We build bagging lines for feed, seed and cement plants and sell them through dealers. We want our own palletizing robot arm, delivered with pedestal and bag gripper; the control cabinet is bought separately.

1. Volume: 300 a year.
2. Carry 180 kg, gripper included, at 3.1 m from the turning axis.
3. Serve 1,200 x 1,000 mm pallets anywhere round the machine, with their centres 2.2 m from the turning axis. Stacks run from the pallet's deck at 150 mm to 1.8 m above the floor.
4. Handle bags of 25 to 50 kg, up to 750 x 400 x 160 mm, always kept level. Bags are picked from our open-sided roller table, which has 50 mm rollers at 90 mm pitch.
5. Swing from table to pallet at 90°/s or more, and turn the bag at 250°/s or more.
6. If power or air fails, neither arm nor bag may drop.
7. If the controller fails, the main movements must be stopped mechanically at the ends of their travel.
8. Work in dust and splashes, to IP54.
9. Dealers also fit their own grippers, so the tool face must be ISO 9409-1-125-6-M10. Supplies on site are 400 V three-phase and air at 6 bar.
10. Stand on a concrete floor within 1.9 x 1.9 m, and weigh no more than 2.1 t complete, for dealers' lift trucks.
11. A dealer's fitter must be able to change any motor on site without taking the arm's links apart.
12. Cost to make, without cabinet: 24,000 euros or less.

**Design reasoning**

**Reach, and a bag that stays level**

The payload weighs 1,766 N and hangs 3.1 m out, so every kilogram that I put beyond the shoulder costs drive torque. The bag only ever has to be level. A motor at the wrist could do that, but it adds a drive, a brake and leads at the worst place. Two parallelogram loops do it with a triangular plate at the elbow and two rods, and they still work with the power off. That leaves four driven axes: waist, shoulder, elbow and tool flange.

The shoulder sits 320 mm forward of the waist's axis and 1,480 mm above the floor. The links are 1,250 and 1,420 mm long, and the flange is 290 mm beyond the wrist pivot. I keep the links between 23° and 157° apart. At 157° they span 2,617 mm, so the reach is 320 + 2,617 + 290 = 3,227 mm. On the pallet's deck the wrist hangs 660 mm below the shoulder. With the lower arm level, the reach there is 320 + 1,250 + 1,257 + 290 = 3,117 mm. With the tines at 1.8 m it is still 3.03 m, and the farthest bag centre lies under 2.7 m.

The elbow could be driven from the turret through a crank and a push rod. I put its drive in the forearm's root instead. Motor and reducer weigh 91 kg, which costs 91 x 9.81 x 1.25 = 1.1 kN m at the shoulder, but a crank, a rod and their bearings disappear.

**Paying for the weight at the shoulder**

The wrist stays level, so the payload acts on the shoulder through the wrist pivot: 1,766 N x 2.49 m = 4.4 kN m. With the arm's own weight I estimate 9.6 kN m. A 33.4 N m motor on a 171:1 reducer is good for 4.8 kN m after losses, half of what is needed. A counterweight giving 5.2 kN m at 0.5 m would weigh 1,060 kg and break the mass limit. I use two nested coil springs in a barrel on trunnions, pulling on a pin 205 mm from the shoulder's axis. With the lower arm level they pull 29 kN on a lever of 180 mm, or 5.2 kN m. That leaves the drive an estimated 4.5 kN m at worst.

The elbow carries 1,766 N x 1.42 m = 2.5 kN m of payload, about 4.1 with the weight of forearm and wrist. The same motor and reducer suit it, and the waist takes a third such motor. One motor size on three axes helps the price and the dealer's stock.

At the waist a 26:118 gear pair and a hollow 35.61:1 reducer give 162:1 and 100°/s. The payload's inertia is 180 x 3.1² = 1,730 kg m². If the arm doubles that, the peak of 12,250 N m could reach full speed in 0.5 s, but at long reach the shoulder's bearing asks for a gentler start. At the flange, 65:1 gives 290°/s. Even if the loaded gripper had 15 kg m², 490 N m would bring it up to speed in 0.16 s.

Each reducer's own pair of main bearings carries its joint, which saves separate housings. Twelve M16 screws on a 200 mm circle hold each arm reducer by friction: 12 x 110 kN x 0.15 x 0.1 m = 19.8 kN m, against a peak of 12.25. A diamond pin only clocks the joint.

**Iron below, aluminium above**

Base and turret are sand-cast ductile iron. They need stiffness, and their weight does no harm there. Weldments would need many plates and would distort before machining, while 300 a year pays for patterns. The base has a 10 mm skirt and an 18 mm roof, with eight ribs running to a hoop under the reducer's seat.

Lower arm, forearm, plate, rods, wrist housing, yoke, barrel and spring can are cast in A356. Cores make the two arms hollow, with walls of 14 and 12 mm. At about 240 x 220 mm, the lower arm sees roughly 12 MPa from 9.6 kN m. Casting asks for 1.5° of draft, rounded edges and 4 mm of stock on machined faces.

The pedestal is welded from S235 tube and plate, with legs of 100 x 100 x 5. Its floor plates are set outward to widen the stance, and it covers 1,690 mm square. Pins, hubs and caps are turned, gears are hobbed and case-hardened, and most flat steel pieces are laser-cut. The rods' pivots run on opposed taper roller bearings set by shims.

**Ten leads round a full circle**

Pallets may stand anywhere, so the waist turns 180° either way. A loop of leads outside would have to wrap round the base for a full turn, so nine cables and the air hose go up the hollow waist inside a fixed steel tube. They are gripped on a bracket inside the base and again in a hood on the turret, 520 mm apart. That is 180 / 0.52 = 346° a metre, so only torsion cables rated for 360° a metre will do. Above the turret a 54 mm conduit follows the lower arm and bows out at the elbow. Gripper cable and hose go down through the wrist's hollow reducer, and for that its motor stands beside it.

A fixed stop would cost some of the circle. The turret's buffer therefore pushes a lever that swings between two fins on the base, and comes to rest 2.5° past the half turn.

**Tines between the rollers**

Suction fails on dusty woven bags, so two jaws reach under the bag. Each has ten stainless tines at 90 mm pitch. A tine is 30 mm wide in a 40 mm gap between rollers. An 80 mm cylinder draws in to shut each jaw: 2,827 N x 86.6 mm = 245 N m. In a full-speed swing the 50 kg bag pushes outward with 50 x 1.745² x 3.1 = 472 N. With weight and press force I estimate 185 N m on the jaw. A plate on a small cylinder presses the bag from above.

**Building and servicing it**

Turret, waist reducer and base are joined first and set on the pedestal; the cable bracket then goes in from below. Shoulder drive, lower arm, forearm, balancer, wrist and rods follow, then the harness and the gripper. The springs are squeezed in a press, and a collar on the rod holds them whenever the eye is unhooked. Each motor comes out on its own side after four screws, with its pinion or input gear on the shaft. Motors, reducers, bearings, seals, cylinders, valves and connectors are bought.

**Check against the brief**

- 1, volume: met by the choice of processes; patterns suit 300 a year.
- 2, load and reach: reach met at 3.23 m; load to be tested. The shoulder's torque margin is thin, 4.5 of 4.8 kN m, and its temperature at full reach is to be tested.
- 3, pallets: met; 3.12 m at the deck and 3.03 m at 1.8 m.
- 4, bags: met for size, with 448 mm between the jaw arms and 98 to 223 mm under the press plate. A bag thinner than 98 mm gets no press. The press cylinder needs a stroke that reaches the thinnest bag, which can otherwise slide out endways in a swing; it takes height from thick ones, which need 160 mm. The guide rods must grow with it and still clear the wrist when drawn up. Picking is to be tested. The jaws can't open beside a bag that already lies there: shut, they stand 80 mm outside a 400 mm bag, and their tips dip 28 mm. They must let go above it, a drop of 160 + 28 + 8 = 196 mm that is to be tested, or be redrawn.
- 5, speeds: met for turning the bag, 290°/s. The waist is geared for 100°/s, but past 50° of lean its acceleration is eased, so whether a swing at long reach still gets to 90°/s is to be tested. With the lower arm level the shoulder's bearing has 1 kN m left, and the payload alone would take 180 x 3.1 x 2.78 x 1.57² / 2,000 = 1.9 rad to get there, so the arm must be drawn in first.
- 6, failure: met for an arm at rest. The brakes hold 72 x 171 = 12.3 kN m, without help from the springs. From full speed and load they alone need an estimated 31° to stop the shoulder, which is to be tested. The valves keep their state and a non-return inlet traps the air; how long that holds a bag is to be tested. Trapped air leaks and a burst hose frees it at once, so each jaw cylinder needs a spring-applied rod lock for well over 185 / 0.0866 = 2,140 N. The model below has none of the changes in this list yet, and all of them must be in it before release.
- 7, stops: missed at the elbow and the waist. Waist, shoulder and the raised forearm meet buffers, but two limits rest on the controller alone: the links 157° apart, and the forearm 117° below level. Each of these limits needs a buffered stop at the elbow, whose blow on the castings has to be worked out. So has its place, since another stop in the plane of the present one would strike the lower arm or the plate's dog. A full-torque blow on the elbow's stop, and what it does to plate, rods and hub, is to be tested. The waist's lever is too weak: the payload alone brings 1,730 x 1.745² / 2 = 2.6 kJ, or 260 kN over the buffer's 10 mm wall. It needs a damper with a longer stroke, and the shoulder's blow has to be worked out.
- 8, IP54: to be tested; reducers and roller pivots have lip seals, and the connector box is closed. Motors and valves must still be specified to IP54.
- 9, interfaces: met for supplies and for the tool face's pilot, threads and dowel. The flange is 185 mm across, so grippers must centre on its 80 mm pilot, not on its rim. The standard's rim is 160 mm, so a step of that size must be turned on the face; the screws' sinks, 152 + 14 = 166 mm over all, will notch it. Sinks and zero slot must go deeper with the step, or the screws' heads bar a gripper's rim and the slot is turned away.
- 10, floor and mass: floor met at 1.69 m. Mass is an estimated 1.7 to 1.9 t, to be weighed.
- 11, motors: met, with the arm propped against both its weight and the springs, since the brake leaves with the motor. A locking strut for the shoulder and one for the elbow must come with the arm, strong enough for either pull.
- 12, cost: not costed; quotes have to settle it before release. The shared motors and arm reducers, the castings and the passive levelling serve it.

Two weak spots are my own trades. The balancer pulls beside the shoulder's bearings: 29 kN x 0.33 m is 9.6 kN m, about 10 with the weights, of 11 allowed, a margin still to be worked out exactly. The controller must therefore ease the waist when the arm leans past 50°. And under the cable bracket the leads bend round as low as 93 mm below the base, so off its pedestal the arm must stand on 100 mm timbers.

design.py (build123d, millimetres) builds the pieces and their assembly, and ends with product, the parts list, where each made piece names the folder of its shop programs. Its other words: bodies: what moves as one, the first standing still; joins: how the copies of a body hold; joints: a tree, each at 0 in the pose drawn; stops: copies that meet at the end of a range; loops: pins that close a linkage; couples: gears, screws, belts and cables; followers: pushed along until they touch; springs: their two ends; cables: drawn only; order: each copy with the way it comes from, and how far; show: about six seconds of the product at work; stands: false if it is held, hung or bolted down; mounted: what a wall, door or bench holds; pushed: stays until it is moved on; yearly: how many are made in a year; spec: the ratings, loads, sizes and flows of such a product; drives: what moves each axis; tools: tool points with their payload. Part 1 of 5:

FILE: design.py
"""Four-axis bag palletizer, 180 kg at 3.1 m, with pedestal and tine gripper."""
import math
from bisect import bisect
from functools import cache
from itertools import accumulate

from build123d import *


# ---------------------------------------------------------------- skeleton
# The links are drawn in the arm's plane: x to the rear (or along the link), y up (or across it), z from the middle plane to the balancer's side.
PEDESTAL_H = 660
BASE_H = 310
WAIST_SEAT = 1045  # floor to the turret's underside
SHOULDER = (-320, 1480)
LOWER_L = 1250
FORE_L = 1420
LEAN = 25  # lower arm, forward of upright
DROOP = 30  # forearm, below level
REAR_HORN = (535, 330)  # rear loop: shoulder to the yoke's pin, and elbow to the plate's rear pin
FRONT_HORN = (-366, 247)  # front loop: elbow to the plate's front pin, and wrist pivot to the wrist's top pin
J4_X = -290  # wrist pivot to the flange's axis
FLANGE_Y = -203  # and to its face
WAIST_TURN, GRIPPER_TURN = 90, 19  # from the middle of their ranges; at the waist's, the connector box is behind the arm


def polar(r, degrees, centre=(0, 0)):
    return centre[0] + r * math.cos(math.radians(degrees)), centre[1] + r * math.sin(math.radians(degrees))


def plus(a, b):
    return a[0] + b[0], a[1] + b[1]


def circle_of(d, count, start=0.0, centre=(0, 0)):
    return [polar(d / 2, start + 360 * k / count, centre) for k in range(count)]


def grid(dx, dy, centre=(0, 0)):
    return [(centre[0] + i * dx / 2, centre[1] + k * dy / 2) for i, k in ((1, 1), (-1, 1), (-1, -1), (1, -1))]


ELBOW = polar(LOWER_L, 90 + LEAN, SHOULDER)
WRIST = polar(FORE_L, 180 + DROOP, ELBOW)
DRAFT = 1.5
STOCK = 4  # on the castings' machined faces
LEAD = 1  # lead-in of bores
FIT = 0.04  # taken off a pilot or a shaft; half of it where it locates a motor or a bearing, twice where it slides
WIDE_FIT = 0.2  # and off the pilot of a cover
TIGHT = 0.03  # the interference of a bearing's ring
BUSH_TIGHT, BUSH_WIDE = 0.05, 0.06  # and of a bronze bush, whose bore is sold so much wider and closes by 0.04
PITCH = {3: 0.5, 4: 0.7, 5: 0.8, 6: 1, 8: 1.25, 10: 1.5, 12: 1.75, 14: 1.5, 16: 2, 20: 2.5, 24: 2}
TAP_DRILL = {3: 2.5, 4: 3.3, 5: 4.2, 6: 5, 8: 6.8, 10: 8.5, 12: 10.2, 14: 12.5, 16: 14, 20: 17.5, 24: 22}
CLEAR = {3: 3.4, 4: 4.5, 5: 5.5, 6: 6.6, 8: 9, 10: 11, 12: 13.5, 16: 17.5, 20: 22}
# A seat is a list of steps (diameter, depth below its face), the widest first.
# Each axis has a slot on either side; one 8 mm gauge drops into both with waist and flange in the middle, the lower arm upright and the forearm level
ZERO_SLOT, ZERO_ANGLE, ARM_ZERO_R, WAIST_ZERO_R, NECK_ZERO_R, FLANGE_ZERO_R = (8, 8, 36), 200, 176, 314, 120, 100
DOWEL = (10, 20)
# Where a pilot or a round dowel already locates a piece, a diamond pin clocks it: its shank (p6, so that it can't turn), its head, the width of its lands and the slope of its flanks
DIAMOND_SHANK, DIAMOND_HEAD, DIAMOND_LAND, DIAMOND_FLANK = DOWEL[0] + 0.02, DOWEL[0] - 2 * FIT, 2.5, 30

# ---------------------------------------------------------------- pedestal
TABLE, TABLE_T, TABLE_HOLE = 1200, 25, 860
TUBE, TUBE_WALL, TUBE_R = 100, 5, 8
LEG_AT = (TABLE - TUBE) / 2
PAD, PAD_T, PAD_OUT = 420, 12, 85  # floor plates, set outward from the legs
ANCHORS = grid(PAD - 100, PAD - 100)[:2] + grid(PAD - 100, PAD - 100)[3:]
ANCHOR_H = 40  # over the plate
LEG_L = PEDESTAL_H - TABLE_T - PAD_T
RAIL_L = TABLE - 2 * TUBE
FLOOR_RAIL, FLOOR_RAIL_WALL = 80, 4
BRACE_W, BRACE_H, BRACE_WALL, BRACE_RUN, BRACE_ANGLE = 80, 40, 4, 230, 52
BRACE_L = BRACE_RUN / math.cos(math.radians(BRACE_ANGLE))
GUSSET, GUSSET_T = [(0, 0), (210, 0), (210, 30), (25, 190), (0, 190)], 10

# ---------------------------------------------------------------- base
BASE_PARTING = 4  # the skirt stands this far clear of the pedestal
BASE_FOOT_W, BASE_FOOT_R = 1000, 290
BASE_TOP_W, BASE_TOP_R = 780, 180
BASE_WALL, BASE_ROOF = 10, 18
SKIRT_TILT = math.degrees(math.atan2((BASE_FOOT_W - BASE_TOP_W) / 2, BASE_H - BASE_PARTING))
BOX_FOOT, BOX_TOP = (450, 600), (390, 550)  # connector box: width, and how far it reaches from the axis
FOOT_AT, FOOT_L, FOOT_W, FOOT_H = 590, 380, 110, 35  # four feet on the diagonals
FOOT_PAD = (70, 320)
FOOT_BOLTS = [polar(math.hypot(605, 120), a + s * math.degrees(math.atan2(120, 605))) for a in (45, 135, 225, 315) for s in (-1, 1)]
FOOT_DOWELS = circle_of(1250, 4, 61.3)
FORK_WINDOW, FORK_Z = (180, 66), 225
BASE_SEAT = [(390, 30)]
BASE_BOSS_Z, CABLE_HOLE, TUBE_SEAT = 248, 90, [(96, 34)]  # the cable tube goes right through the boss
BASE_RIBS, BASE_RIB_T, BASE_RIB_Z, BASE_HOOP_R = [90 * k + a for k in range(4) for a in (30, 60)], 12, 150, 214  # ribs run from the skirt to a hoop under the reducer's seat
TUBE_RING, CARRIER_RING = 104, 165  # O-rings under the cable tube and the waist reducer
WAIST_OUTLET = [(64, 0)]  # old grease leaves under the reducer
PANEL, PANEL_T, PANEL_Z, PANEL_WINDOW = (340, 230), 4, 160, (280, 160)
PANEL_TILT = math.degrees(math.atan2(BOX_FOOT[1] - BOX_TOP[1], BASE_H - BASE_PARTING))
PANEL_SCREWS = [(x, y) for x in (-155, -52, 52, 155) for y in (-100, 100)] + [(-155, 0), (155, 0)]
# Three sizes of connector, 32 B, 16 B and 10 B, so that no plug fits another's socket
POWER = dict(at=(-66, 0), flange=(90, 124), body=(82, 94), cut=(71, 86), screws=grid(65, 110), screw=5, hood=72, gland=36, cable=28)
ENCODERS = dict(at=(14, 0), flange=(43, 113), body=(43, 93), cut=(35, 86), screws=grid(32, 103), screw=4, hood=60, gland=24, cable=16)
USER = dict(at=(74, 0), flange=(43, 93), body=(43, 73), cut=(35, 65), screws=grid(32, 83), screw=4, hood=52, gland=20, cable=12)
SOCKETS = [POWER, ENCODERS, USER]
GASKET_T, GASKET_SET, GASKET_CORNER = 3, 2.4, 12  # free and squeezed, under panel and lid
# The box is closed; the leads leave it through a split rubber entry plate, which grips them. Diameter and place of each
BOX_BACK, ENTRY_AT, ENTRY, ENTRY_WINDOW, ENTRY_SCREWS = 12, (-10, 140), (147, 58, 17), (112, 40), grid(130, 32)
LEADS = [(14, (-42, -10)), (14, (-21, -10)), (14, (-42, 10)), (10, (-21, 10)), (8, (42, 10)), (8, (0, -10)), (8, (0, 10)), (8, (21, 10)), (8, (21, -10)), (10, (42, -10))]
# The waist's stop is a lever that swings between two fins, so that the turret passes half a turn by 2.5 degrees either way
STOP_LEVER, STOP_PIVOT, STOP_SWING, LEVER_WASHER = (375, 60, 20), (0, 70), 12, (21, 60, 4)
STOP_FINS = [(290, 429, 200), (280, 425, BASE_H)]  # width over both, reach from the axis, height
PIVOT_SCREW = (20, 25, 16, 22)  # ISO 7379: shoulder and its length, thread and its length
AIR_INLET, INLET_THREAD = (120, -30), 20
EARTH_AT, LUG_T, EARTH_WASHER_T, EARTH_NUT_T = (-130, -30), 1.2, 0.8, 6.8  # the panel is bare under the lug
NAMEPLATE, NAMEPLATE_AT = (80, 70, 1), (485, 225)
LID, LID_AT, LID_POCKET, LID_WINDOW = (290, 100, 30), (0, -490), (230, 70, 14), (200, 56)
LID_SCREWS = grid(264, 70)
BOARD, BOARD_HOLES, BOARD_SPACER = (150, 50, 1.6), grid(140, 40), 6
CELL_AT, CELL_PEGS = (-45, 0), (10.425, 27.375)  # encoder back-up

# ---------------------------------------------------------------- servo motors and reducers
MAIN_MOTOR = dict(square=180, length=380, flange=20, ring=118, pilot=114.3, bolts=grid(141.4, 141.4), screw=12, shaft=35, shaft_l=79, collar=20, tap=12, key=(10, 8, 50))
WRIST_MOTOR = dict(square=130, length=290, flange=14, ring=114, pilot=110, bolts=grid(102.5, 102.5), screw=8, shaft=22, shaft_l=58, collar=14, tap=8, key=(6, 6, 32))
# Shoulder and elbow have the same size of reducer; depths are from its output face
RV_CARRIER_D, RV_CASE_D, RV_SPIGOT_D = 253, 326, 280
RV_RIM, RV_HEADS, RV_FLANGE, RV_LENGTH, RV_DRUM, RV_MOTOR = 13, 30, 60, 138, 241, 286
RV_CASE_BOLTS, RV_CARRIER_BOLTS = circle_of(304, 16, 11.25), circle_of(200, 12, 15)
RV_RATIO = 171
RV_SEAT = [(RV_CASE_D + 6, RV_FLANGE - RV_RIM), (RV_SPIGOT_D, RV_FLANGE - RV_RIM + 35)]
RV_MOTOR_SEAT = [(MAIN_MOTOR["pilot"], 7), (72, 32), (60, 42)]
RV_PLUGS, PLUG_RING_T = [(0, 150), (0, -150)], 1.5  # grease in, air out
RV_OUTLET, RV_DOWEL, OUTLET_D, OUTLET_RING = [(70, 0)], [(-70, 0)], 8, 12  # old grease leaves through the carrier
RV_INPUT_END, RV_INPUT_SCREW, RV_RING = 32, 47, 282
PILOT_DEPTH, LINK_FLOOR = 6, 40  # of the link on the carrier
BOLT_WASHER, WASHER_T = (17, 30), 3  # ISO 7089 M16; M20 is as thick
# Waist, heights from the turret's underside
WAIST_CASE_D, WAIST_SPIGOT_D, WAIST_FLANGE_T, WAIST_BORE = 510, 450, 45, 153
WAIST_OUTPUT = PEDESTAL_H + BASE_H - BASE_SEAT[0][1] - WAIST_SEAT
WAIST_CASE_BOLTS, WAIST_CARRIER_BOLTS = circle_of(482, 16, 11.25), circle_of(330, 16, 11.25)
WAIST_RV_RATIO = 35.61
WAIST_MODULE, WAIST_PINION_Z, WAIST_GEAR_Z = 2.5, 26, 118
WAIST_MOTOR_AT = WAIST_MODULE * (WAIST_PINION_Z + WAIST_GEAR_Z) / 2
WAIST_GEAR_Y, WAIST_GEAR_W, WAIST_GEAR_BOLTS = 42, 30, circle_of(150, 6)
WAIST_PINION_L, WAIST_RING = 60, 453
WAIST_GEAR_PILOT, WAIST_GEAR_BORE, WAIST_GEAR_BEARING = 124, 106, (120, 150, 16)
CABLE_TUBE_D, CABLE_TUBE_BORE, CABLE_TUBE_L, CABLE_TUBE_FLANGE, CABLE_TUBE_BOLTS = 100, 86, 240, (148, 8), circle_of(128, 4, 45)
HOOD_D, HOOD_H, HOOD_HOLE, HOOD_SCREWS, LEADS_R = 150, 24, 80, circle_of(137, 4, 45), 28  # its insert turns the leads with the turret, clear of the tube
HOOD_INSERT_Z = (-8, 10)
# Wrist, heights from its pivot, but the output's from the reducer's seat
J4_SEAT_Y, J4_OUTPUT = -128, -37
J4_CASE_D, J4_SPIGOT_D, J4_CARRIER_D, J4_FLANGE_T = 222, 182, 172, 20
J4_CASE_BOLTS, J4_CARRIER_BOLTS = circle_of(204, 8, 22.5), circle_of(152, 12, 15)
J4_RV_RATIO = 32.54
J4_MODULE, J4_PINION_Z, J4_GEAR_Z = 2, 40, 80
J4_MOTOR = (J4_X - J4_MODULE * (J4_PINION_Z + J4_GEAR_Z) / 2, -10)
J4_GEAR_Y, J4_GEAR_W, J4_GEAR_BORE, J4_GEAR_BOLTS, J4_PINION_L = -69, 25, 56, circle_of(74, 6), 45
J4_RING, FLANGE_RING, J4_BORE, J4_HUB_D = 185, 90, 44, 90
WRIST_TUBE_D, WRIST_TUBE_BORE, WRIST_TUBE_L, WRIST_TUBE_FOOT = 40, 30, 154, (36, 20)  # it takes the gripper's cable and hose through the reducer
TOOL_FLANGE_D, TOOL_BOLTS, TOOL_DOWEL, TOOL_PILOT = 185, circle_of(125, 6, 30), [(62.5, 0)], 80  # ISO 9409-1-125-6-M10
TOOL_FLANGE_T, TOOL_SINK, TOOL_SPIGOT = J4_SEAT_Y + J4_OUTPUT - FLANGE_Y, 13, 5
FLANGE_OUTLET_R, FLANGE_OUTLET_ANGLE, FLANGE_OUTLET_Z = 30, 120, -14

# ---------------------------------------------------------------- turret
RING_R, RING_H = 320, 68
DRUM_R = 182
TURRET_AXIS = (SHOULDER[0], SHOULDER[1] - WAIST_SEAT)
DECK_ROWS = [(-325, -110, 110, 96, 124), (-205, -290, 250, 93, 127), (0, -302, 404, 79, 132), (160, -294, 400, 82, 129), (330, -170, 396, 85.2, 125.8), (400, -20, 394, 86.5, 124.5), (535, 40, 391, 89, 122)]  # z, x0, x1, y0, y1
PLINTH_ROWS = [(72, 41, 399, 100, 146), (528, 50, 390, 100, 137.5)]  # it stiffens the deck under the yoke
CHEEK = [(-285, 100), (-112, 100), (-140, 430), (-480, 430), (-470, 345)]
CHEEK_POCKET = [(-275, 155, 14), (-145, 155, 14), (-152, 300, 14), (-230, 240, 100), (-345, 238, 14)]
SHOULDER_OUT = 41  # the reducer's output face
TURRET_FACE_D, TURRET_SEAT, GEAR_BEARING_SEAT = 520, [(WAIST_SPIGOT_D, 22)], [(150, 17), (140, 20)]  # the bearing floats by 1 mm
DECK_HOLES = [(350, -20), (330, -300), (-40, -375), (130, -375)]  # for clamping
GEAR_ROOM_H = 90
WAIST_MOTOR_Y, WAIST_MOTOR_SEAT = 122, [(MAIN_MOTOR["pilot"], 7)]
WAIST_SEAL_Y, WAIST_SEAL_SEAT = 130, [(120, 12), (106, 24)]
WAIST_PLUGS, WAIST_PLUG_Y = [(150, 110), (-70, -150)], 124
STOP_AT = (SHOULDER[0], TURRET_AXIS[1] - 232)
STOP_BOSS_R, STOP_SEAT, STOP_SLEEVE, STOP_PIN_TOP, STOP_SCREW_Z = 34, [(40, 50)], (60, 60), 66, 53
DECK_HOLDERS, DECK_HOLDER_Y = [(300, 15), (215, 115)], 124
DECK_CLAMP, DECK_CLAMP_PAD, DECK_CLAMP_BORES = (122, -70, -298), (44, 80), [(12, 14), (-12, 8)]  # y, x, z; it holds the shoulder motor's leads
WAIST_STOP = (335, 34)  # the seat of its pin, at the back of the ring
# The leads twist along the axis, from the hood's insert down to a second entry plate on a bracket. Their free length, and the degrees by which their slack bows round the axis
TWIST_L, TWIST_BOW = 520, 70
TWIST_Z = WAIST_SEAT + WAIST_SEAL_Y + HOOD_H + HOOD_INSERT_Z[0] - TWIST_L - PEDESTAL_H
LEADS_BEND = 70  # under that plate, in the pedestal's opening
BRACKET_W, BRACKET_T, BRACKET_BEND, BRACKET_CORNER = 150, 5, 6, 6
BRACKET_TOE, BRACKET_LEG, BRACKET_HEEL, BRACKET_BOLTS = -35, 60, 115, [(-50, 98), (50, 98)]  # from the axis

# ---------------------------------------------------------------- lower arm
LOWER_MID = 185
ELBOW_OUT = 106
FOOT_Z, HEAD_Z, HEAD_R = (SHOULDER_OUT - PILOT_DEPTH, 270), (ELBOW_OUT - PILOT_DEPTH, 255), 176
LOWER_ROWS = [(0, -166, 168, 50, 262), (150, -146, 168, 52, 266), (300, -122, 156, 70, 304), (500, -120, 136, 94, 326), (720, -120, 122, 104, 324), (820, -120, 118, 104, 300), (930, -122, 130, 106, 250), (1090, -140, 160, 108, 247), (LOWER_L, -160, 162, 109, 245)]
RIB_ROWS = [(230, -112, -66, 150, 270), (300, -114, -60, 150, 350), (400, -114, -58, 150, 382), (780, -114, -58, 150, 385), (850, -114, -60, 150, 360), (915, -112, -66, 150, 235)]
LOWER_WALL, LINK_POCKET_D, LINK_ROOM_R = 14, 236, 158
RIB_ROOM_ROWS = [(x + s * LOWER_WALL, *sides) for (x, *sides), s in zip(RIB_ROWS, (1, 1, 0, 0, -1, -1))]  # the rib is hollow right into its sloping ends
CARRIER_SEAT = [(RV_CARRIER_D, PILOT_DEPTH)]
FOOT_SEAT, HEAD_SEAT = [(280, 12)], [(280, 25)]
FOOT_COVER_T, FOOT_COVER_SCREWS, HUB_BOLTS = 4, circle_of(258, 6), circle_of(258, 8, 22.5)
PIN_THROW, PIN_ANGLE = 205, -79  # the balancer's pin on the foot
BALANCER_PIN = polar(PIN_THROW, PIN_ANGLE)
LUG_R, LUG_Z, LUG_BACK, LUG_SEAT = 48, 274, 180, [(50, 50)]
LUG_WEB = [(150, -84, 8), (PIN_THROW + 16, -42, 8), (PIN_THROW + 16, 42, 8), (150, 84, 8)]
JOURNAL_ROOT = 0.6
STOP_LUGS, STOP_LUG_R = (73, 235), 245
HOLDER_PADS, HOLDER_PAD_Z, HOLDER_FLAT = [(250, 6), (835, 6)], 336, (56, 128)

# ---------------------------------------------------------------- forearm
ROOT_R = 184
FORE_ROWS = [(0, -174, 172, -122, 80), (110, -226, 132, -116, 80), (250, -238, 62, -104, 80), (400, -236, 26, -92, 80), (700, -212, 0, -80, 78), (950, -192, 8, -70, 70), (1100, -180, 20, -63, 63), (1330, -150, 40, -62, 62), (1400, -122, 46, -61, 61), (1455, -40, 30, -56, 56)]
FORE_WALL, FORE_ROOM = 12, (80, 1415)
TIP_R, TIP_Z = 60, 68
TIP_SEAT = [(80 - TIGHT, 33), (70, TIP_Z)]
HAND_HOLES, HAND_HOLE_D, HAND_PAD_Z = [(540, -105), (1000, -88)], 76, -92
HAND_COVER_D, HAND_COVER_T, HAND_SCREWS, GLAND_THREAD = 120, 3, circle_of(100, 4, 45), 50
FORE_HOLDER, FORE_HOLDER_Z = (300, -170), -112
ELBOW_STOP = (192, -133)

# ---------------------------------------------------------------- levelling plate, rods and their pivots
PLATE_Z, PLATE_MID = (262, 337), 314
PLATE_HUB_R, HORN_R = 92, 55
PLATE_WEB = [(-395, 218, 16), (-50, -66, 50), (40, -56, 50), (150, 62, 500), (560, 296, 16), (525, 368, 16), (200, 250, 700), (-150, 246, 600), (-358, 288, 16)]
PLATE_POCKETS = [[(-304, 180, 16), (-150, 54, 10), (-200, 228, 16), (-300, 248, 16)], [(110, 68, 16), (445, 272, 12), (432, 305, 12), (200, 222, 600), (45, 220, 16)]]  # the plate is solid from hub to dog
PLATE_STRAP, PLATE_STRAP_TURN = (-255, 185), -22
PLATE_DOG, DOG_BOSS_R, DOG_SEAT, DOG_L, DOG_TIGHT = polar(222, 112), 38, [(50, 60)], 158, 0.08  # the elbow's buffer meets it with the forearm 20 degrees above level, 14 short of the front loop's dead centre
EYE_R, EYE_W, EYE_GAP = 52, 76, 5
ROD_Z = PLATE_Z[0] - EYE_GAP - EYE_W / 2
FRONT_ROD_ROWS = [(0, -44, 44, -31, 31), (110, -45, 45, -30, 30), (260, -33, 33, -24, 24), (FORE_L / 2, -31, 31, -23, 23), (FORE_L - 260, -33, 33, -24, 24), (FORE_L - 110, -45, 45, -30, 30), (FORE_L, -44, 44, -31, 31)]
REAR_ROD_ROWS = [(0, -44, 40, -31, 31), (200, -108, -28, -28, 28), (450, -152, -68, -28, 28), (LOWER_L / 2, -158, -74, -28, 28), (LOWER_L - 450, -152, -68, -28, 28), (LOWER_L - 200, -108, -28, -28, 28), (LOWER_L, -44, 40, -31, 31)]
# Taper roller bearings: bore, outside, width in all, of the cone, of the cup
ROD_BEARING, WRIST_BEARING, HUB_BEARING = (30, 62, 17.25, 16, 14), (40, 80, 19.75, 18, 16), (60, 110, 23.75, 22, 19)
# Lip seals: shaft, outside, width
ROD_SEAL, WRIST_SEAL, HUB_SEAL, INPUT_SEAL, TUBE_SEAL, NECK_SEAL = (40, 62, 7), (60, 80, 8), (70, 110, 8), (50, 72, 8), (100, 120, 12), (40, 52, 7)
# Shims, bore and outside: each pair of bearings is set by the thickness chosen
ROD_SHIM, WRIST_SHIM, HUB_SHIM, SHIM_T = (20, 28), (40, 50), (45, 56), 1
CAP_FLANGE_T, CAP_DEPTH = 6, 3
# The cups of a pair stand back to back on one shoulder, which puts their load centres 51 apart in a rod and 60 in the plate
EYE_SEAT, HUB_SEAT, HUB_FAR_SEAT = [(62 - TIGHT, 26), (54, 40)], [(110 - TIGHT, 26), (98, 36)], [(110 - TIGHT, 33), (98, 42)]
PIN_SEAT, PIN_COLLAR = [(40, 35)], (56, 3)
ROD_CAP_D, ROD_CAP_H, ROD_CAP_SCREWS = 98, 20, circle_of(83, 4, 45)
HUB_CAP_D, HUB_CAP_H, HUB_CAP_SCREWS = 156, 28, circle_of(136, 6)
HUB_FLANGE_T = 15
END_WASHER, HUB_WASHER, SMALL_WASHER = (44, 12, 8), (70, 12, 12), (30, 8, 6)  # outside, screw, thickness; each bears on the ring or hub, which stands proud of its shaft
STUB_FLANGE, STUB_SEAT_D, STUB_SCREWS = (100, 10), 60, circle_of(80, 6)

# ---------------------------------------------------------------- wrist
CUP_ROWS = [(-98, 272, 486, -94, 94), (-70, 265, 507, -113, 113), (-30, 266, 520, -121, 121), (40, 272, 530, -124, 124), (240, 280, 538, -126, 126)]  # y, then forward
CUP_RIM = [(-600, 165), (-440, 205), (-250, 228)]
CUP_ROOM, CUP_ROOM_X = (200, 196), -410
WRIST_SIDE = [(-340, -80), (-150, -70, 300), (0, -50, 20), (30, 20, 20), (-25, 135, 120), (-185, 245, 50), (-340, 262)]
WRIST_WINDOW = [(-282, 40, 45), (-50, 48, 16), (-85, 115, 100), (-245, 215, 14), (-282, 205, 14)]
NECK_R, NECK_Y = 126, -150
FORK_IN, FORK_OUT, FORK_R = 74, 124, 58
TOP_BOSS_Z = ROD_Z - EYE_W / 2 - EYE_GAP
NECK_SEAT = [(J4_CASE_D + 4, J4_SEAT_Y - NECK_Y), (J4_SPIGOT_D, J4_SEAT_Y - NECK_Y + 25)]
WELL_DRAINS = [(-490, -45), (-490, 45)]
J4_MOTOR_SEAT = [(WRIST_MOTOR["pilot"], 7)]
NECK_ROOF, NECK_SEAL_SEAT, CABLE_WINDOW = (-28, -14), [(52, 7), (J4_BORE, 15)], (70, 70, 84)
NECK_BOSS = (12, 7)  # radius and height, under each of the two motor threads that lie over the gear room
WRIST_PLUGS = [(-92, -126), (-42, -117)]  # grease in and air out: y, and z of the seat
WRIST_STRAP, WRIST_STRAP_TURN = (-322, 170), 0

# ---------------------------------------------------------------- balancer
TRUNNION, BALANCER_Z = (220, 1500), 300
BARREL_R, BARREL_Z, BARREL_WALL = 158, (-280, 80), 10
BARREL_BOSS, BARREL_BUSH_SEAT = 172, [(44, 30)]
NOSE_D, NOSE_DEPTH, GUIDE_END = 110, 95, -85
SPRING_SEAT, SPRING_PLAY = -256, 1  # each end of each spring has a pilot, with this play a side
CAN_R, CAN_END, CAN_WALL, CAN_FLANGE_T, CAN_BOLTS = 139, 480, 8, 16, circle_of(298, 8, 22.5)
CAN_SEAT, CAN_END_WALL = [(272, 8)], (9, 22)  # at the rim, and at the thread of the jack screw
OUTER_SPRING, INNER_SPRING = (248, 26, 11, 875), (182, 20, 14.5, 805)  # outside, wire, active coils, free length; wound opposite ways
PISTON_T, PISTON_STEPS, PISTON_SINK = 20, (12, 28), 21
SPRING_ROD_D = 40
COLLAR, COLLAR_AT, COLLAR_PIN = (60, 55, 25), 62, (10, 60)  # outside, across flats, length; 6 mm past the stroke's end it seats on the bush and holds the springs
ROD_END_BORE, ROD_END_W, ROD_END_L, ROD_END_OUT, LOCK_NUT_T = 30, 22, 110, 72, 12  # ISO 12240-4 series E, male M24 x 2
ROD_END_HEAD, ROD_END_BALL = (73, 19), 40.7
PISTON_FROM_EYE = 760
EYE_AT = polar(PIN_THROW, 90 + LEAN + PIN_ANGLE, SHOULDER)
EYE_OUT, TILT = math.dist(EYE_AT, TRUNNION), math.degrees(math.atan2(TRUNNION[1] - EYE_AT[1], TRUNNION[0] - EYE_AT[0]))
SPRING_FITTED = round(PISTON_FROM_EYE - EYE_OUT - SPRING_SEAT, 2)
INNER_FITTED = SPRING_FITTED - PISTON_STEPS[0]
BUSH = (40, 44, 30, 52, 2)  # bore, outside, length, flange, its thickness
DECK_Y = 1180  # the yoke's seat
YOKE_IN, YOKE_OUT, YOKE_ARCH = 178, 222, 208
YOKE_FOOT = DECK_Y - TRUNNION[1]
YOKE_TOE, YOKE_TOE_X = YOKE_FOOT + 45, 120
YOKE_SIDE = [(170, YOKE_FOOT - 9, 12), (170, YOKE_TOE + 9, 12), (YOKE_TOE_X - 2, YOKE_TOE + 9, 6), (112, -225, 60), (68, -150, 80), (66, 250, 24)]
YOKE_BOLT_X = 147
YOKE_BOLTS, YOKE_DOWELS = grid(2 * YOKE_BOLT_X, YOKE_IN + YOKE_OUT), grid(200, YOKE_IN + YOKE_OUT)[::2]
YOKE_EAR = (SHOULDER[0] + REAR_HORN[0] - TRUNNION[0], SHOULDER[1] + REAR_HORN[1] - TRUNNION[1])
EAR_PAD_R = 30
YOKE_STRAPS = [(-50, -111), (50, -111)]

# ---------------------------------------------------------------- conduit
CONDUIT_D, HOLDER_H, HOLDER_SCREWS = 54, 42, [(0, -44), (0, 44)]
STRAP_W, STRAP_T, STRAP_REACH, STRAP_HOLES = 36, 8, 150, [(0, -18), (0, 18)]

# ---------------------------------------------------------------- gripper: z = 0 on the tool flange, x along the sack
ADAPTER_D, ADAPTER_T = 160, 30
ADAPTER_BORE, ADAPTER_ROOM, ADAPTER_WAY = 60, (90, 12), (70, 26)  # cable and hose come down the middle and leave by the side
FRAME, FRAME_T = (500, 550), 15
FRAME_Z = -ADAPTER_T - FRAME_T
FRAME_WINDOWS, FRAME_WINDOW = grid(350, 150), (60, 70)
BLOCK_H, BLOCK_X, BLOCK_BOLTS = 36.5, 225, [(0, -52.5), (0, 52.5)]  # UCP205
JAW_Y, JAW_Z = 200, FRAME_Z - BLOCK_H
SHAFT_D, SHAFT_L, JAW_KEY = 25, 500, (8, 7, 28)
JAW_KEY_SIDES = (90, 270)  # two keys in each hub, above and below the shaft
ARM_X, ARM_T, ARM_HUB_R, ARM_OUT = 180, 20, 28, 62
ARM_SIDE = [(-24, -10), (-8, -60, 60), (24, -150, 120), (24, -305, 6), (ARM_OUT, -305, 4), (ARM_OUT, -130, 150), (26, -4)]
RAIL, RAILS_Z = (850, 30, 10), (-200, -285)
TINE_W, TINE_T, TINE_TOP, TINE_BOTTOM, TINE_REACH, TINE_BEND = 30, 8, -180, -385, 220, 25
TINES_X = [90 * k - 405 for k in range(10)]
LEVER_L, LEVER_SWING = 100, 30
LEVER_PIN = polar(LEVER_L, -90 - LEVER_SWING)
CYLINDER_X, CYLINDER_L, CYLINDER_STROKE, LINK_EYE_W = 113, 250, 100, 20  # pin to pin, drawn in
LINK_SCREW, LINK_WASHER, LINK_NUT = (12, LINK_EYE_W + ARM_T, 10, 16), (10.5, 20, 2), (10, 16, 8.4)  # the shoulder goes right through hanger or lever
LEVER_X = CYLINDER_X + LINK_EYE_W / 2
HANGER_Y, HANGER_L, HANGER_W = JAW_Y + LEVER_PIN[0] - CYLINDER_L, BLOCK_H - LEVER_PIN[1], 44
HANGER_HEEL, HANGER_SCREWS = (68, 28), (-58, 12)  # the foot's reach behind the pin, and its height there
PRESS, PRESS_T, PRESS_Z, PRESS_UP, PRESS_STROKE = (600, 200), 6, -290, 55, 125
PRESS_BOLTS, PRESS_BODY_W, PRESS_BODY_L = grid(32.5, 32.5), 47, 44 + PRESS_STROKE  # ISO 21287, bore 32
GUIDE_X, GUIDE_D, GUIDE_L = 175, 16, 305
GUIDE_BUSH, GUIDE_BOLTS = (GUIDE_D, 28, 70, 48, 6), circle_of(38, 4, 45)
VALVE_AT, VALVE_BASE, VALVE_SCREWS, VALVE_PITCH = (0, 190), (92, 61, 24), grid(82, 21), 23
HOSE_WINDOW, HOSE_WINDOW_AT = (40, 30), (0, 122)
CLAMP_AT, CLAMP_H, CLAMP_BORES = (-130, 190), 27, [(10, 8), (-10, 10)]  # y and diameter, for cable and hose


# ---------------------------------------------------------------- shapes that many pieces share
def outline(corners, plane=Plane.XY):
    """A sketch through corners (x, y) or (x, y, radius)."""
    with BuildSketch(plane) as sketch:
        with BuildLine():
            Polyline(*[c[:2] for c in corners], close=True)
        make_face()
        for c in corners:
            if len(c) > 2:
                fillet(sketch.vertices().sort_by_distance((c[0], c[1], 0))[0], c[2])
    return sketch.sketch


def half_section(corners, place=Location()):
    """The half section (r, z) of a round shape about the z axis of place."""
    return outline(corners, Plane(place * Plane.XZ.location))


def round_body(corners, place=Location()):
    with BuildPart() as solid:
        revolve(half_section(corners, place), Axis(place))
    return solid.part


def lean_of(height):
    return abs(height) * math.tan(math.radians(DRAFT))


def drum(r, z0, z1, mid, edge, at=(0, 0)):
    """A cast boss along z, widest at the parting mid, with rounded edges."""
    return round_body([(0, z0), (r - lean_of(mid - z0), z0, edge), (r, mid), (r - lean_of(z1 - mid), z1, edge), (0, z1)], Pos(*at))


def slab(corners, z0, z1, mid, edge):
    """A cast plate along z, widest at the parting mid, with rounded edges."""
    with BuildPart() as plate:
        for z in (z0, z1):
            extrude(outline(corners, Plane.XY.offset(mid)), abs(z - mid), dir=(0, 0, z - mid), taper=DRAFT)
        levels = plate.edges().group_by(Axis.Z)
        fillet(levels[0] + levels[-1], edge)
    return plate.part


def section(x, y0, y1, z0, z1, n, mid):
    """The outline across x: y0 to y1 wide at the parting mid, z0 to z1 high; n is 2 for an ellipse and 6 for nearly a square."""
    y, half, edges = (y0 + y1) / 2, (y1 - y0) / 2, []
    for high in (z1 - mid, z0 - mid):
        lean = 1.5 * lean_of(high)
        turns = [k * math.pi / 400 for k in range(401)]
        rise = [abs(math.sin(t)) ** (2 / n) if 0 < k < 400 else 0 for k, t in enumerate(turns)]
        fine = [Vector(x, y + (half - lean * r) * math.copysign(abs(math.cos(t)) ** (2 / n), math.cos(t)), mid + high * r) for t, r in zip(turns, rise)]
        run = [0, *accumulate((b - a).length for a, b in zip(fine, fine[1:]))]
        spots = [(bisect(run, s := run[-1] * k / 16) - 1, s) for k in range(1, 16)]
        points = [fine[0], *(fine[i] + (fine[i + 1] - fine[i]) * ((s - run[i]) / (run[i + 1] - run[i])) for i, s in spots), fine[-1]]
        ways = [Vector(0, -lean, way * high).normalized() * (run[-1] / 16) for way in (1, -1)]
        edges.append(Edge.make_spline(points, ways, parameters=list(range(17)), scale=False))
    return Wire(edges)


def even(rows, count):
    """Rows at even steps, on curves that pass through the given ones and never overshoot them."""
    steps = [b[0] - a[0] for a, b in zip(rows, rows[1:])]
    rates = [[(v - u) / h for u, v in zip(a, b)] for a, b, h in zip(rows, rows[1:], steps)]
    slopes = [rates[0], *([2 * p * q / (p + q) if p * q > 0 else 0 for p, q in zip(a, b)] for a, b in zip(rates, rates[1:])), rates[-1]]
    out = []
    for i in range(count):
        s, k = i * sum(steps) / (count - 1), 0
        while k < len(steps) - 1 and s > steps[k]:
            s, k = s - steps[k], k + 1
        t, h = s / steps[k], steps[k]
        out.append([(1 + 2 * t) * (1 - t) ** 2 * a + t * (1 - t) ** 2 * h * p + t * t * (3 - 2 * t) * b + t * t * (t - 1) * h * q for a, b, p, q in zip(rows[k], rows[k + 1], slopes[k], slopes[k + 1])])
    return out


def body(rows, mid=0, n=5, wall=0, span=None, at=Plane.XY, count=18):
    """A smooth solid along x through rows (x, y0, y1, z0, z1). With wall: the room inside it, over span."""
    rows = [r for r in even(rows, count) if not span or span[0] <= r[0] <= span[1]]
    return Solid.make_loft([at * section(x, y0 + wall, y1 - wall, z0 + wall, z1 - wall, n, mid) for x, y0, y1, z0, z1 in rows])


def broken(corners, size=0.5):
    """A half section (r, z), counter-clockwise, with its outside corners chamfered; (r, z, c) has a chamfer of its own."""
    out = []
    for a, b, c in zip(corners[-1:] + corners[:-1], corners, corners[1:] + corners[:1]):
        back, on, cut = Vector(a[0] - b[0], a[1] - b[1]).normalized(), Vector(c[0] - b[0], c[1] - b[1]).normalized(), b[2] if len(b) > 2 else size
        if b[0] > 0 and cut and back.cross(on).Z < -0.9:
            out += [(b[0] + cut * way.X, b[1] + cut * way.Y) for way in (back, on)]
        else:
            out.append(b[:2])
    return out


def level(y, x=0, z=0):
    """A place in the arm's plane whose z axis points up."""
    return Pos(x, y, z) * Rot(-90, 0, 0)


FLIP = Rot(180, 0, 0)
BELOW, ABOVE = (Align.CENTER, Align.CENTER, Align.MAX), (Align.CENTER, Align.CENTER, Align.MIN)


def near(z, at=(0, 0)):
    return Pos(*at, z)


def far(z, at=(0, 0)):
    return Pos(*at, z) * FLIP


def on(place, points):
    return [place * Pos(*p) for p in points]


def holes(place, points, d, depth):
    with Locations(*on(place, points)):
        Cylinder(d / 2, depth, align=BELOW, mode=Mode.SUBTRACT)


def tapped(place, points, d, depth):
    """Blind threads, drilled three pitches deeper."""
    floor = -depth - 3 * PITCH[d]
    hole = round_body([(0, floor), (TAP_DRILL[d] / 2, floor), (TAP_DRILL[d] / 2, -depth), (d / 2, -depth), (d / 2, 0), (0, 0)])
    with Locations(*on(place, points)):
        add(hole, mode=Mode.SUBTRACT)


def machined(place, face_d, steps=(), above=STOCK + 4):
    """A face of face_d with a stepped seat in it; each step has its lead-in."""
    corners, top = [(0, above), (face_d / 2, above), (face_d / 2, 0)], 0
    for d, depth in steps:
        corners += [(d / 2 + LEAD, -top), (d / 2, -top - LEAD), (d / 2, -depth)]
        top = depth
    add(round_body([*corners, (0, -top)], place), mode=Mode.SUBTRACT)


RING_SUNK = 0.8  # middle of a 3 mm cord below the face that it seals
RING_GROOVE = (4.1, RING_SUNK + 1.5)


def ring_groove(place, bore):
    inside, (wide, deep) = bore / 2 - 0.5, RING_GROOVE
    add(round_body([(inside, 0), (inside + wide, 0), (inside + wide, deep), (inside, deep)], place), mode=Mode.SUBTRACT)


def cored(steps, print_l=60):
    """The half section of the sand in a seat, from its print inward, less the stock."""
    first = steps[0][0] / 2 - STOCK
    corners, top = [(0, print_l), (first - lean_of(print_l) - 1, print_l), (first - 1, STOCK)], STOCK
    for d, depth in steps:
        corners += [(d / 2 - STOCK, top - 1), (d / 2 - STOCK, STOCK - depth)]
        top = STOCK - depth
    return corners


def gear_outline(module, teeth, z, backlash=0.1):
    """Involute teeth of 20 degrees, the first on the x axis."""
    pitch, angle = module * teeth / 2, math.radians(20)
    base, root, tip = pitch * math.cos(angle), pitch - 1.25 * module, pitch + module

    def half(r):
        a = math.acos(min(base / r, 1))
        return math.degrees((math.pi * module / 2 - backlash) / (2 * pitch) + math.tan(angle) - angle - math.tan(a) + a)

    start = max(base, root + 0.3 * module)
    flank = [(r, half(r)) for r in (start, (start + tip) / 2, tip)]
    foot = (root, half(start) + math.degrees(0.22 * module / root))
    edges = []
    for k in range(teeth):
        up, down = ([polar(r, 360 * k / teeth + s * a) for r, a in [foot, *flank]] for s in (-1, 1))
        following = polar(root, 360 * (k + 1) / teeth - foot[1])
        edges += [Edge.make_line(up[0], up[1]), Edge.make_three_point_arc(*up[1:]), Edge.make_line(up[3], down[3]), Edge.make_three_point_arc(*down[:0:-1]), Edge.make_line(down[1], down[0]), Edge.make_line(down[0], following)]
    return Pos(0, 0, z) * Face(Wire(edges))


def keyway_top(bore, key):
    return bore / 2 + {6: 2.8, 8: 3.3, 10: 3.3}[key[0]]  # DIN 6885


def keyseat_floor(bore, key):
    return bore / 2 - {6: 3.5, 8: 4, 10: 5}[key[0]]  # DIN 6885


def keyway(bore, key, z0, z1, side=0):
    with Locations(Rot(0, 0, side) * Pos(keyway_top(bore, key) / 2, 0, (z0 + z1) / 2)):
        Box(keyway_top(bore, key), key[0], z1 - z0, mode=Mode.SUBTRACT)


def key_place(bore, key, z, side=0):
    """Where a key lies in a shaft along z; side is its angle from +x."""
    return Rot(0, 0, side) * Pos(keyseat_floor(bore, key), 0, z) * Rot(0, 90, 0)


def keyseat(bore, key, z, side=0):
    with BuildSketch(Plane(key_place(bore, key, z, side))) as slot:
        SlotOverall(key[2], key[0])
    extrude(slot.sketch, key[1], mode=Mode.SUBTRACT)


def rounded(size, r, plane=Plane.XY, at=(0, 0)):
    return outline([(*c, r) for c in grid(*size[:2], at)], plane)


def dimple(place, seat=PIN_SEAT):
    """Takes the heart out of a heavy boss."""
    r, depth = seat[0][0] / 2 - STOCK, seat[0][1] - STOCK
    add(round_body([(0, -depth), (r - 2, -depth, 4), (r, STOCK + 1), (0, STOCK + 1)], place), mode=Mode.SUBTRACT)


def pin_seat(place, boss_r=HORN_R, seat=PIN_SEAT, thread_l=28):
    machined(place, 2 * boss_r + 6, seat)
    tapped(place * Pos(0, 0, -seat[0][1]), [(0, 0)], 12, thread_l)


def zero_place(face, r, degrees):
    """The middle of a zero slot's floor."""
    return face * Rot(0, 0, degrees) * Pos(r, 0, -ZERO_SLOT[1])


def zero_slot(floor):
    with BuildSketch(Plane(floor)) as slot:
        SlotOverall(ZERO_SLOT[2], ZERO_SLOT[0])
    extrude(slot.sketch, ZERO_SLOT[1], mode=Mode.SUBTRACT)


def holder_seat(place, above=STOCK + 2):
    extrude(rounded(HOLDER_FLAT, 10, Plane(place)), above, mode=Mode.SUBTRACT)
    tapped(place, HOLDER_SCREWS, 6, 14)


# ---------------------------------------------------------------- base
def base_panel():
    """The connector box's sloping face."""
    return Pos(0, -BOX_FOOT[1], BASE_PARTING) * Rot(90 - PANEL_TILT, 0, 0) * Pos(0, PANEL_Z, 0)


def skirt_face(degrees, at):
    """A place on a flat of the skirt: at 0 behind the connector box, at 180 opposite."""
    return Rot(0, 0, degrees) * Pos(0, -BASE_FOOT_W / 2, BASE_PARTING) * Rot(90 - SKIRT_TILT, 0, 0) * Pos(*at)


BASE_ENTRY, BASE_PIVOT, BASE_ZERO = skirt_face(0, ENTRY_AT), skirt_face(180, STOP_PIVOT), zero_place(near(BASE_H), WAIST_ZERO_R, 0)


def stop_fins():
    """A block, less what the lever sweeps."""
    root = polar(STOP_LEVER[1] / 2, -STOP_SWING)
    edge = [root, polar(STOP_LEVER[0], 90 - STOP_SWING, root)]
    with BuildPart() as fins:
        loft([rounded((wide, 60), 6, Plane.XY.offset(z), (0, reach - 30)) for wide, reach, z in STOP_FINS], ruled=True)
        extrude(outline(edge + [(-x, y) for x, y in edge[::-1]], Plane(BASE_PIVOT).offset(-1)), 60, mode=Mode.SUBTRACT)
    return fins.part


def base_skirt(inset, z0, z1, box=True):
    """Skirt and connector box between two heights, inset from their outer faces."""
    def between(low, high, z):
        return low + (high - low) * (z - BASE_PARTING) / (BASE_H - BASE_PARTING)

    with BuildPart() as skirt:
        loft([rounded([between(BASE_FOOT_W, BASE_TOP_W, z) - 2 * inset] * 2, between(BASE_FOOT_R, BASE_TOP_R, z) - inset, Plane.XY.offset(z)) for z in (z0, z1)], ruled=True)
        if box:
            loft([rounded((between(BOX_FOOT[0], BOX_TOP[0], z) - 2 * inset, reach := between(BOX_FOOT[1], BOX_TOP[1], z) - inset), max(20 - inset, 8), Plane.XY.offset(z), (0, -reach / 2)) for z in (z0, z1)], ruled=True)
        fillet(skirt.edges().group_by(Axis.Z)[-1], 6)
    return skirt.part


@cache
def base_body():
    with BuildPart() as base:
        add(base_skirt(0, BASE_PARTING, BASE_H))
        add(stop_fins())
        with BuildSketch(Plane.XY.offset(BASE_PARTING)):
            with PolarLocations(FOOT_AT, 4, 45):
                RectangleRounded(FOOT_W, FOOT_L, 30)
        extrude(amount=FOOT_H - BASE_PARTING + 2, taper=3)
        with BuildSketch(Plane.XY.offset(BASE_PARTING)):
            with PolarLocations(FOOT_AT + 15, 4, 45):
                RectangleRounded(*FOOT_PAD, 12)
        extrude(amount=-BASE_PARTING - STOCK, taper=3)
    return base.part

@cache
def base_cores():
    """One core: the room, its print below, and arms that form the windows and the reducer's seat."""
    with BuildPart() as core:
        add(base_skirt(BASE_WALL + 1, 24, BASE_H - BASE_ROOF))
        extrude(outline(grid(BOX_FOOT[0], 2 * BASE_H), Plane(BASE_ENTRY)), -BOX_BACK, mode=Mode.SUBTRACT)
        extrude(rounded(ENTRY_WINDOW, 6, Plane(BASE_ENTRY)), 2 * BOX_BACK, both=True)
        add(round_body([(0, -28), (20, -28, 4), (28, 0), (0, 0)], BASE_PIVOT), mode=Mode.SUBTRACT)
        add(base_skirt(40, BASE_PARTING, 40, False))
        add(round_body([(0, BASE_BOSS_Z), (205, BASE_BOSS_Z, 10), (235, BASE_H), (0, BASE_H)]), mode=Mode.SUBTRACT)
        add(round_body([(BASE_HOOP_R - BASE_RIB_T, BASE_RIB_Z - 6, 4), (BASE_HOOP_R, BASE_RIB_Z - 6, 4), (BASE_HOOP_R + 4, BASE_H), (BASE_HOOP_R - BASE_RIB_T - 4, BASE_H)]), mode=Mode.SUBTRACT)
        for angle in BASE_RIBS:
            rib = [(BASE_HOOP_R - 6, BASE_RIB_Z), (BASE_FOOT_W / 2 + 20, BASE_RIB_Z), (BASE_FOOT_W / 2 + 20, BASE_H), (BASE_HOOP_R - 6, BASE_H)]
            extrude(outline(rib, Plane(Rot(0, 0, angle) * Plane.XZ.location)), BASE_RIB_T / 2, both=True, mode=Mode.SUBTRACT)
        for angle in (45, 135, 225, 315):
            extrude(rounded(FORK_WINDOW, 12, Plane(Rot(0, 0, angle + 90) * Plane.XZ.offset(400).location), (0, FORK_Z)), 130)
        extrude(rounded(PANEL_WINDOW, 12, Plane(base_panel())), 25, both=True)
        extrude(rounded(LID_WINDOW, 12, Plane.XY.offset(BASE_H - 30), LID_AT), 50, taper=DRAFT)
        add(round_body([*cored(BASE_SEAT, 30), (CABLE_HOLE / 2, STOCK - BASE_SEAT[0][1]), (CABLE_HOLE / 2, -80), (0, -80)], near(BASE_H)))
    return [core.part]


def make_base():
    with BuildPart() as base:
        add(base_body())
        add(base_cores(), mode=Mode.SUBTRACT)
        split(bisect_by=Plane.XY)
        machined(near(BASE_H), BASE_SEAT[0][0] + 4, BASE_SEAT)
        floor = near(BASE_H - BASE_SEAT[0][1])
        machined(floor, TUBE_SEAT[0][0] + 4, TUBE_SEAT)
        for bore in (TUBE_RING, CARRIER_RING):
            ring_groove(floor * FLIP, bore)
        holes(floor, WAIST_CARRIER_BOLTS, CLEAR[16], 40)
        holes(far(BASE_BOSS_Z), WAIST_CARRIER_BOLTS, 28, 2)
        tapped(floor, CABLE_TUBE_BOLTS, 6, 14)
        holes(near(FOOT_H + 2), FOOT_BOLTS, 36, 2)
        holes(near(FOOT_H), FOOT_BOLTS, CLEAR[20], FOOT_H)
        holes(near(FOOT_H + 2), FOOT_DOWELS, 8, FOOT_H + 2)
        holes(near(BASE_H, LID_AT), LID_SCREWS, 6, BASE_ROOF + 2)
        holes(base_panel(), PANEL_SCREWS, 6, 16)
        holes(BASE_ENTRY, ENTRY_SCREWS, 5, BOX_BACK)
        holes(BASE_PIVOT, [(0, 0)], PIVOT_SCREW[2], 30)
        tapped(far(BASE_BOSS_Z), WAIST_OUTLET, 14, 14)
        tapped(far(BASE_BOSS_Z), [(x, -y) for x, y in BRACKET_BOLTS], 8, 18)
        holes(floor, WAIST_OUTLET, OUTLET_D, 20)
        zero_slot(BASE_ZERO)
    return base.part


# ---------------------------------------------------------------- the housing of a shoulder or elbow drive
def drive_drum(r, out, at):
    """Drum and motor boss of a drive whose output face lies at z = out."""
    rim, back, motor = out - RV_RIM + STOCK, out - RV_DRUM, out - RV_MOTOR - STOCK
    return round_body([(0, motor), (118, motor, 5), (124, back, 8), (r - lean_of(back), back, 16), (r, 0), (r - lean_of(rim), rim, 4), (0, rim)], Pos(*at))


def drive_core(out, at):
    """The grease room, with a print at each end."""
    seat, motor = RV_SEAT[1][1], RV_RIM - RV_MOTOR
    return round_body([*cored(RV_SEAT), (RV_SPIGOT_D / 2 - STOCK, -seat + 2), (143, -seat + 2), (160, -seat - 10, 5), (160, RV_RIM - RV_DRUM + 18, 14), (104, RV_RIM - RV_DRUM + 18, 8), (100, motor + 41, 8), (26, motor + 41), (26, motor), (24, motor - 60), (0, motor - 60)], near(out - RV_RIM, at))


def drive_zero(out, at):
    return zero_place(near(out - RV_RIM, at), ARM_ZERO_R, ZERO_ANGLE)


def drive_seats(out, at, stop):
    machined(near(out - RV_RIM, at), 2 * ROOT_R + 4, RV_SEAT)
    tapped(near(out - RV_FLANGE, at), RV_CASE_BOLTS, 12, 23)
    machined(far(out - RV_MOTOR, at), 244, RV_MOTOR_SEAT)
    tapped(far(out - RV_MOTOR, at), MAIN_MOTOR["bolts"], 12, 24)
    holes(far(out - RV_DRUM, at), RV_PLUGS, 22, 1)
    holes(far(out - RV_DRUM + 1, at), RV_PLUGS, 14, 30)
    pin_seat(near(out - RV_RIM, stop), STOP_BOSS_R, STOP_SEAT, 22)
    zero_slot(drive_zero(out, at))


# ---------------------------------------------------------------- turret
TURRET_STOP, TURRET_ZERO = Pos(*WAIST_STOP) * Rot(0, 90, 0), zero_place(level(-STOCK) * FLIP, WAIST_ZERO_R, -WAIST_TURN)


def deck_seats():
    """Middle lines (z) of the yoke's two feet on the deck."""
    return [BALANCER_Z + s * (YOKE_IN + YOKE_OUT) / 2 for s in (-1, 1)]


def roof_bolts():
    """Where a thread of the deck lies over the gear room: one of the yoke's, two of the motor's."""
    return [(TRUNNION[0] - YOKE_BOLT_X, -deck_seats()[0]), *(plus(p, (0, WAIST_MOTOR_AT)) for p in MAIN_MOTOR["bolts"][2:])]


@cache
def turret_body():
    with BuildPart() as turret:
        add(round_body([(0, -STOCK), (RING_R, -STOCK, 3), (RING_R, RING_H, 6), (RING_R - 22, RING_H + 4), (RING_R - 32, 100), (0, 100)], level(0)))
        for rows in (DECK_ROWS, PLINTH_ROWS):
            loft([outline([(x0, y0, 6), (x1, y0, 6), (x1, y1, 6), (x0, y1, 6)], Plane.XY.offset(z)) for z, x0, x1, y0, y1 in rows], ruled=True)
        add(slab([(*c, 12) for c in CHEEK], SHOULDER_OUT - RV_DRUM + 14, SHOULDER_OUT - RV_RIM - 8, 0, 8))
        extrude(outline(CHEEK_POCKET, Plane.XY.offset(-30)), -170, taper=-3, mode=Mode.SUBTRACT)
        add(drive_drum(DRUM_R, SHOULDER_OUT, TURRET_AXIS))
        add(drum(STOP_BOSS_R, -60, SHOULDER_OUT - RV_RIM + STOCK, 0, 4, STOP_AT))
        add(round_body([(0, -30), (STOP_BOSS_R - 2, -30), (STOP_BOSS_R - 2, STOCK, 3), (0, STOCK + 1)], TURRET_STOP))
    return turret.part


@cache
def turret_cores():
    r = WAIST_SPIGOT_D / 2
    with BuildPart() as room:
        add(round_body([(0, -70), (r - 6, -62), (r - STOCK, -STOCK), (r - STOCK, 38), (250, 46, 6), (250, GEAR_ROOM_H, 10), (71, GEAR_ROOM_H), (71, GEAR_ROOM_H + 12), (49, GEAR_ROOM_H + 12), (49, 190), (0, 192)], level(0)))
        add(round_body([(r - 10, -30), (RING_R - 12, -30), (RING_R - 16, RING_H - 14, 10), (268, RING_H - 14, 10), (266, -12), (r - 10, -12)], level(0)))
        add(round_body([(0, -75), (STOP_BOSS_R - 2, -75), (STOP_BOSS_R - 2, 0), (0, 0)], TURRET_STOP), mode=Mode.SUBTRACT)
        with Locations(*on(level(GEAR_ROOM_H), roof_bolts())):
            add(round_body([(0, -12), (18, -12, 4), (22, 1), (0, 1)]), mode=Mode.SUBTRACT)
        add(round_body([(0, 70), (41, 70), (41, WAIST_MOTOR_Y + 12), (0, WAIST_MOTOR_Y + 12)], level(0, 0, -WAIST_MOTOR_AT)))
    return [room.part, drive_core(SHOULDER_OUT, TURRET_AXIS)]


def make_turret():
    with BuildPart() as turret:
        add(turret_body())
        add(turret_cores(), mode=Mode.SUBTRACT)
        machined(level(0) * FLIP, TURRET_FACE_D, TURRET_SEAT)
        machined(level(GEAR_ROOM_H) * FLIP, 156, GEAR_BEARING_SEAT)
        tapped(level(0) * FLIP, WAIST_CASE_BOLTS, 12, 24)
        machined(level(WAIST_SEAL_Y), HOOD_D, WAIST_SEAL_SEAT)
        tapped(level(WAIST_SEAL_Y), HOOD_SCREWS, 5, 12)
        motor = level(WAIST_MOTOR_Y, 0, -WAIST_MOTOR_AT)
        extrude(rounded((190, 190), 10, Plane(motor)), 14, mode=Mode.SUBTRACT)
        machined(motor, 130, WAIST_MOTOR_SEAT)
        tapped(motor, MAIN_MOTOR["bolts"], 12, 23)
        for z in deck_seats():
            seat = level(DECK_Y - WAIST_SEAT, TRUNNION[0], z)
            extrude(rounded((380, 60), 10, Plane(seat)), 22, mode=Mode.SUBTRACT)
        tapped(level(DECK_Y - WAIST_SEAT, TRUNNION[0], BALANCER_Z), YOKE_BOLTS, 16, 26)
        holes(level(DECK_Y - WAIST_SEAT, TRUNNION[0], BALANCER_Z), YOKE_DOWELS, DOWEL[0], DOWEL[1] / 2)
        extrude(rounded(DECK_CLAMP_PAD, 10, Plane(level(*DECK_CLAMP))), 14, mode=Mode.SUBTRACT)
        tapped(level(*DECK_CLAMP), [(0, 0)], 6, 12)
        for pad in on(level(DECK_HOLDER_Y), DECK_HOLDERS):
            holder_seat(pad, 12)
        holes(level(WAIST_PLUG_Y + 12), WAIST_PLUGS, 22, 12)
        holes(level(WAIST_PLUG_Y), WAIST_PLUGS, 14, 36)
        holes(level(150), DECK_HOLES, 8, 80)
        drive_seats(SHOULDER_OUT, TURRET_AXIS, STOP_AT)
        pin_seat(TURRET_STOP, STOP_BOSS_R, STOP_SEAT, 22)
        zero_slot(TURRET_ZERO)
    return turret.part


# ---------------------------------------------------------------- lower arm
def link_ends():
    """Foot and head of the lower arm: middle, far and near face, and the seat in the near one."""
    return [((0, 0), *FOOT_Z, FOOT_SEAT), ((LOWER_L, 0), *HEAD_Z, HEAD_SEAT)]


def carrier_seats():
    """The reducers' output faces at foot and head, each with its x toward the arm's end."""
    return [near(SHOULDER_OUT) * Rot(0, 0, 180), near(ELBOW_OUT, (LOWER_L, 0))]


def link_outlets():
    """Where old grease comes out of foot and head, and how far that is from the axis."""
    return [(seat * Pos(r, 0, LINK_FLOOR / 2) * Rot(0, 90, 0), r) for seat, r in zip(carrier_seats(), (DRUM_R, HEAD_R))]


def link_zeros():
    return [zero_place(far(z0, at), ARM_ZERO_R, side - ZERO_ANGLE) for (at, z0, *_), side in zip(link_ends(), (90, -90))]


@cache
def lower_arm_body():
    with BuildPart() as arm:
        add(body(LOWER_ROWS, LOWER_MID, count=26))
        add(body(RIB_ROWS, LOWER_MID, n=3))
        add(drum(DRUM_R, FOOT_Z[0] - STOCK, FOOT_Z[1], LOWER_MID, 14))
        add(drum(HEAD_R, HEAD_Z[0] - STOCK, HEAD_Z[1], LOWER_MID, 10, (LOWER_L, 0)))
        add(drum(LUG_R, LUG_BACK, LUG_Z + STOCK, LOWER_MID, 4, BALANCER_PIN))
        add(Rot(0, 0, PIN_ANGLE) * slab(LUG_WEB, LUG_BACK - 6, FOOT_Z[1] - 8, LOWER_MID, 4))
        dimple(near(LUG_Z, BALANCER_PIN), LUG_SEAT)
        for angle in STOP_LUGS:
            add(Rot(0, 0, angle) * slab([(*c, 14) for c in grid(110, 60, (STOP_LUG_R - 55, 0))], 48, LOWER_MID + 14, LOWER_MID, 6))
        for pad in HOLDER_PADS:
            add(slab([(*c, 12) for c in grid(48, 122, pad)], 240, HOLDER_PAD_Z + STOCK, 250, 3))
    return arm.part
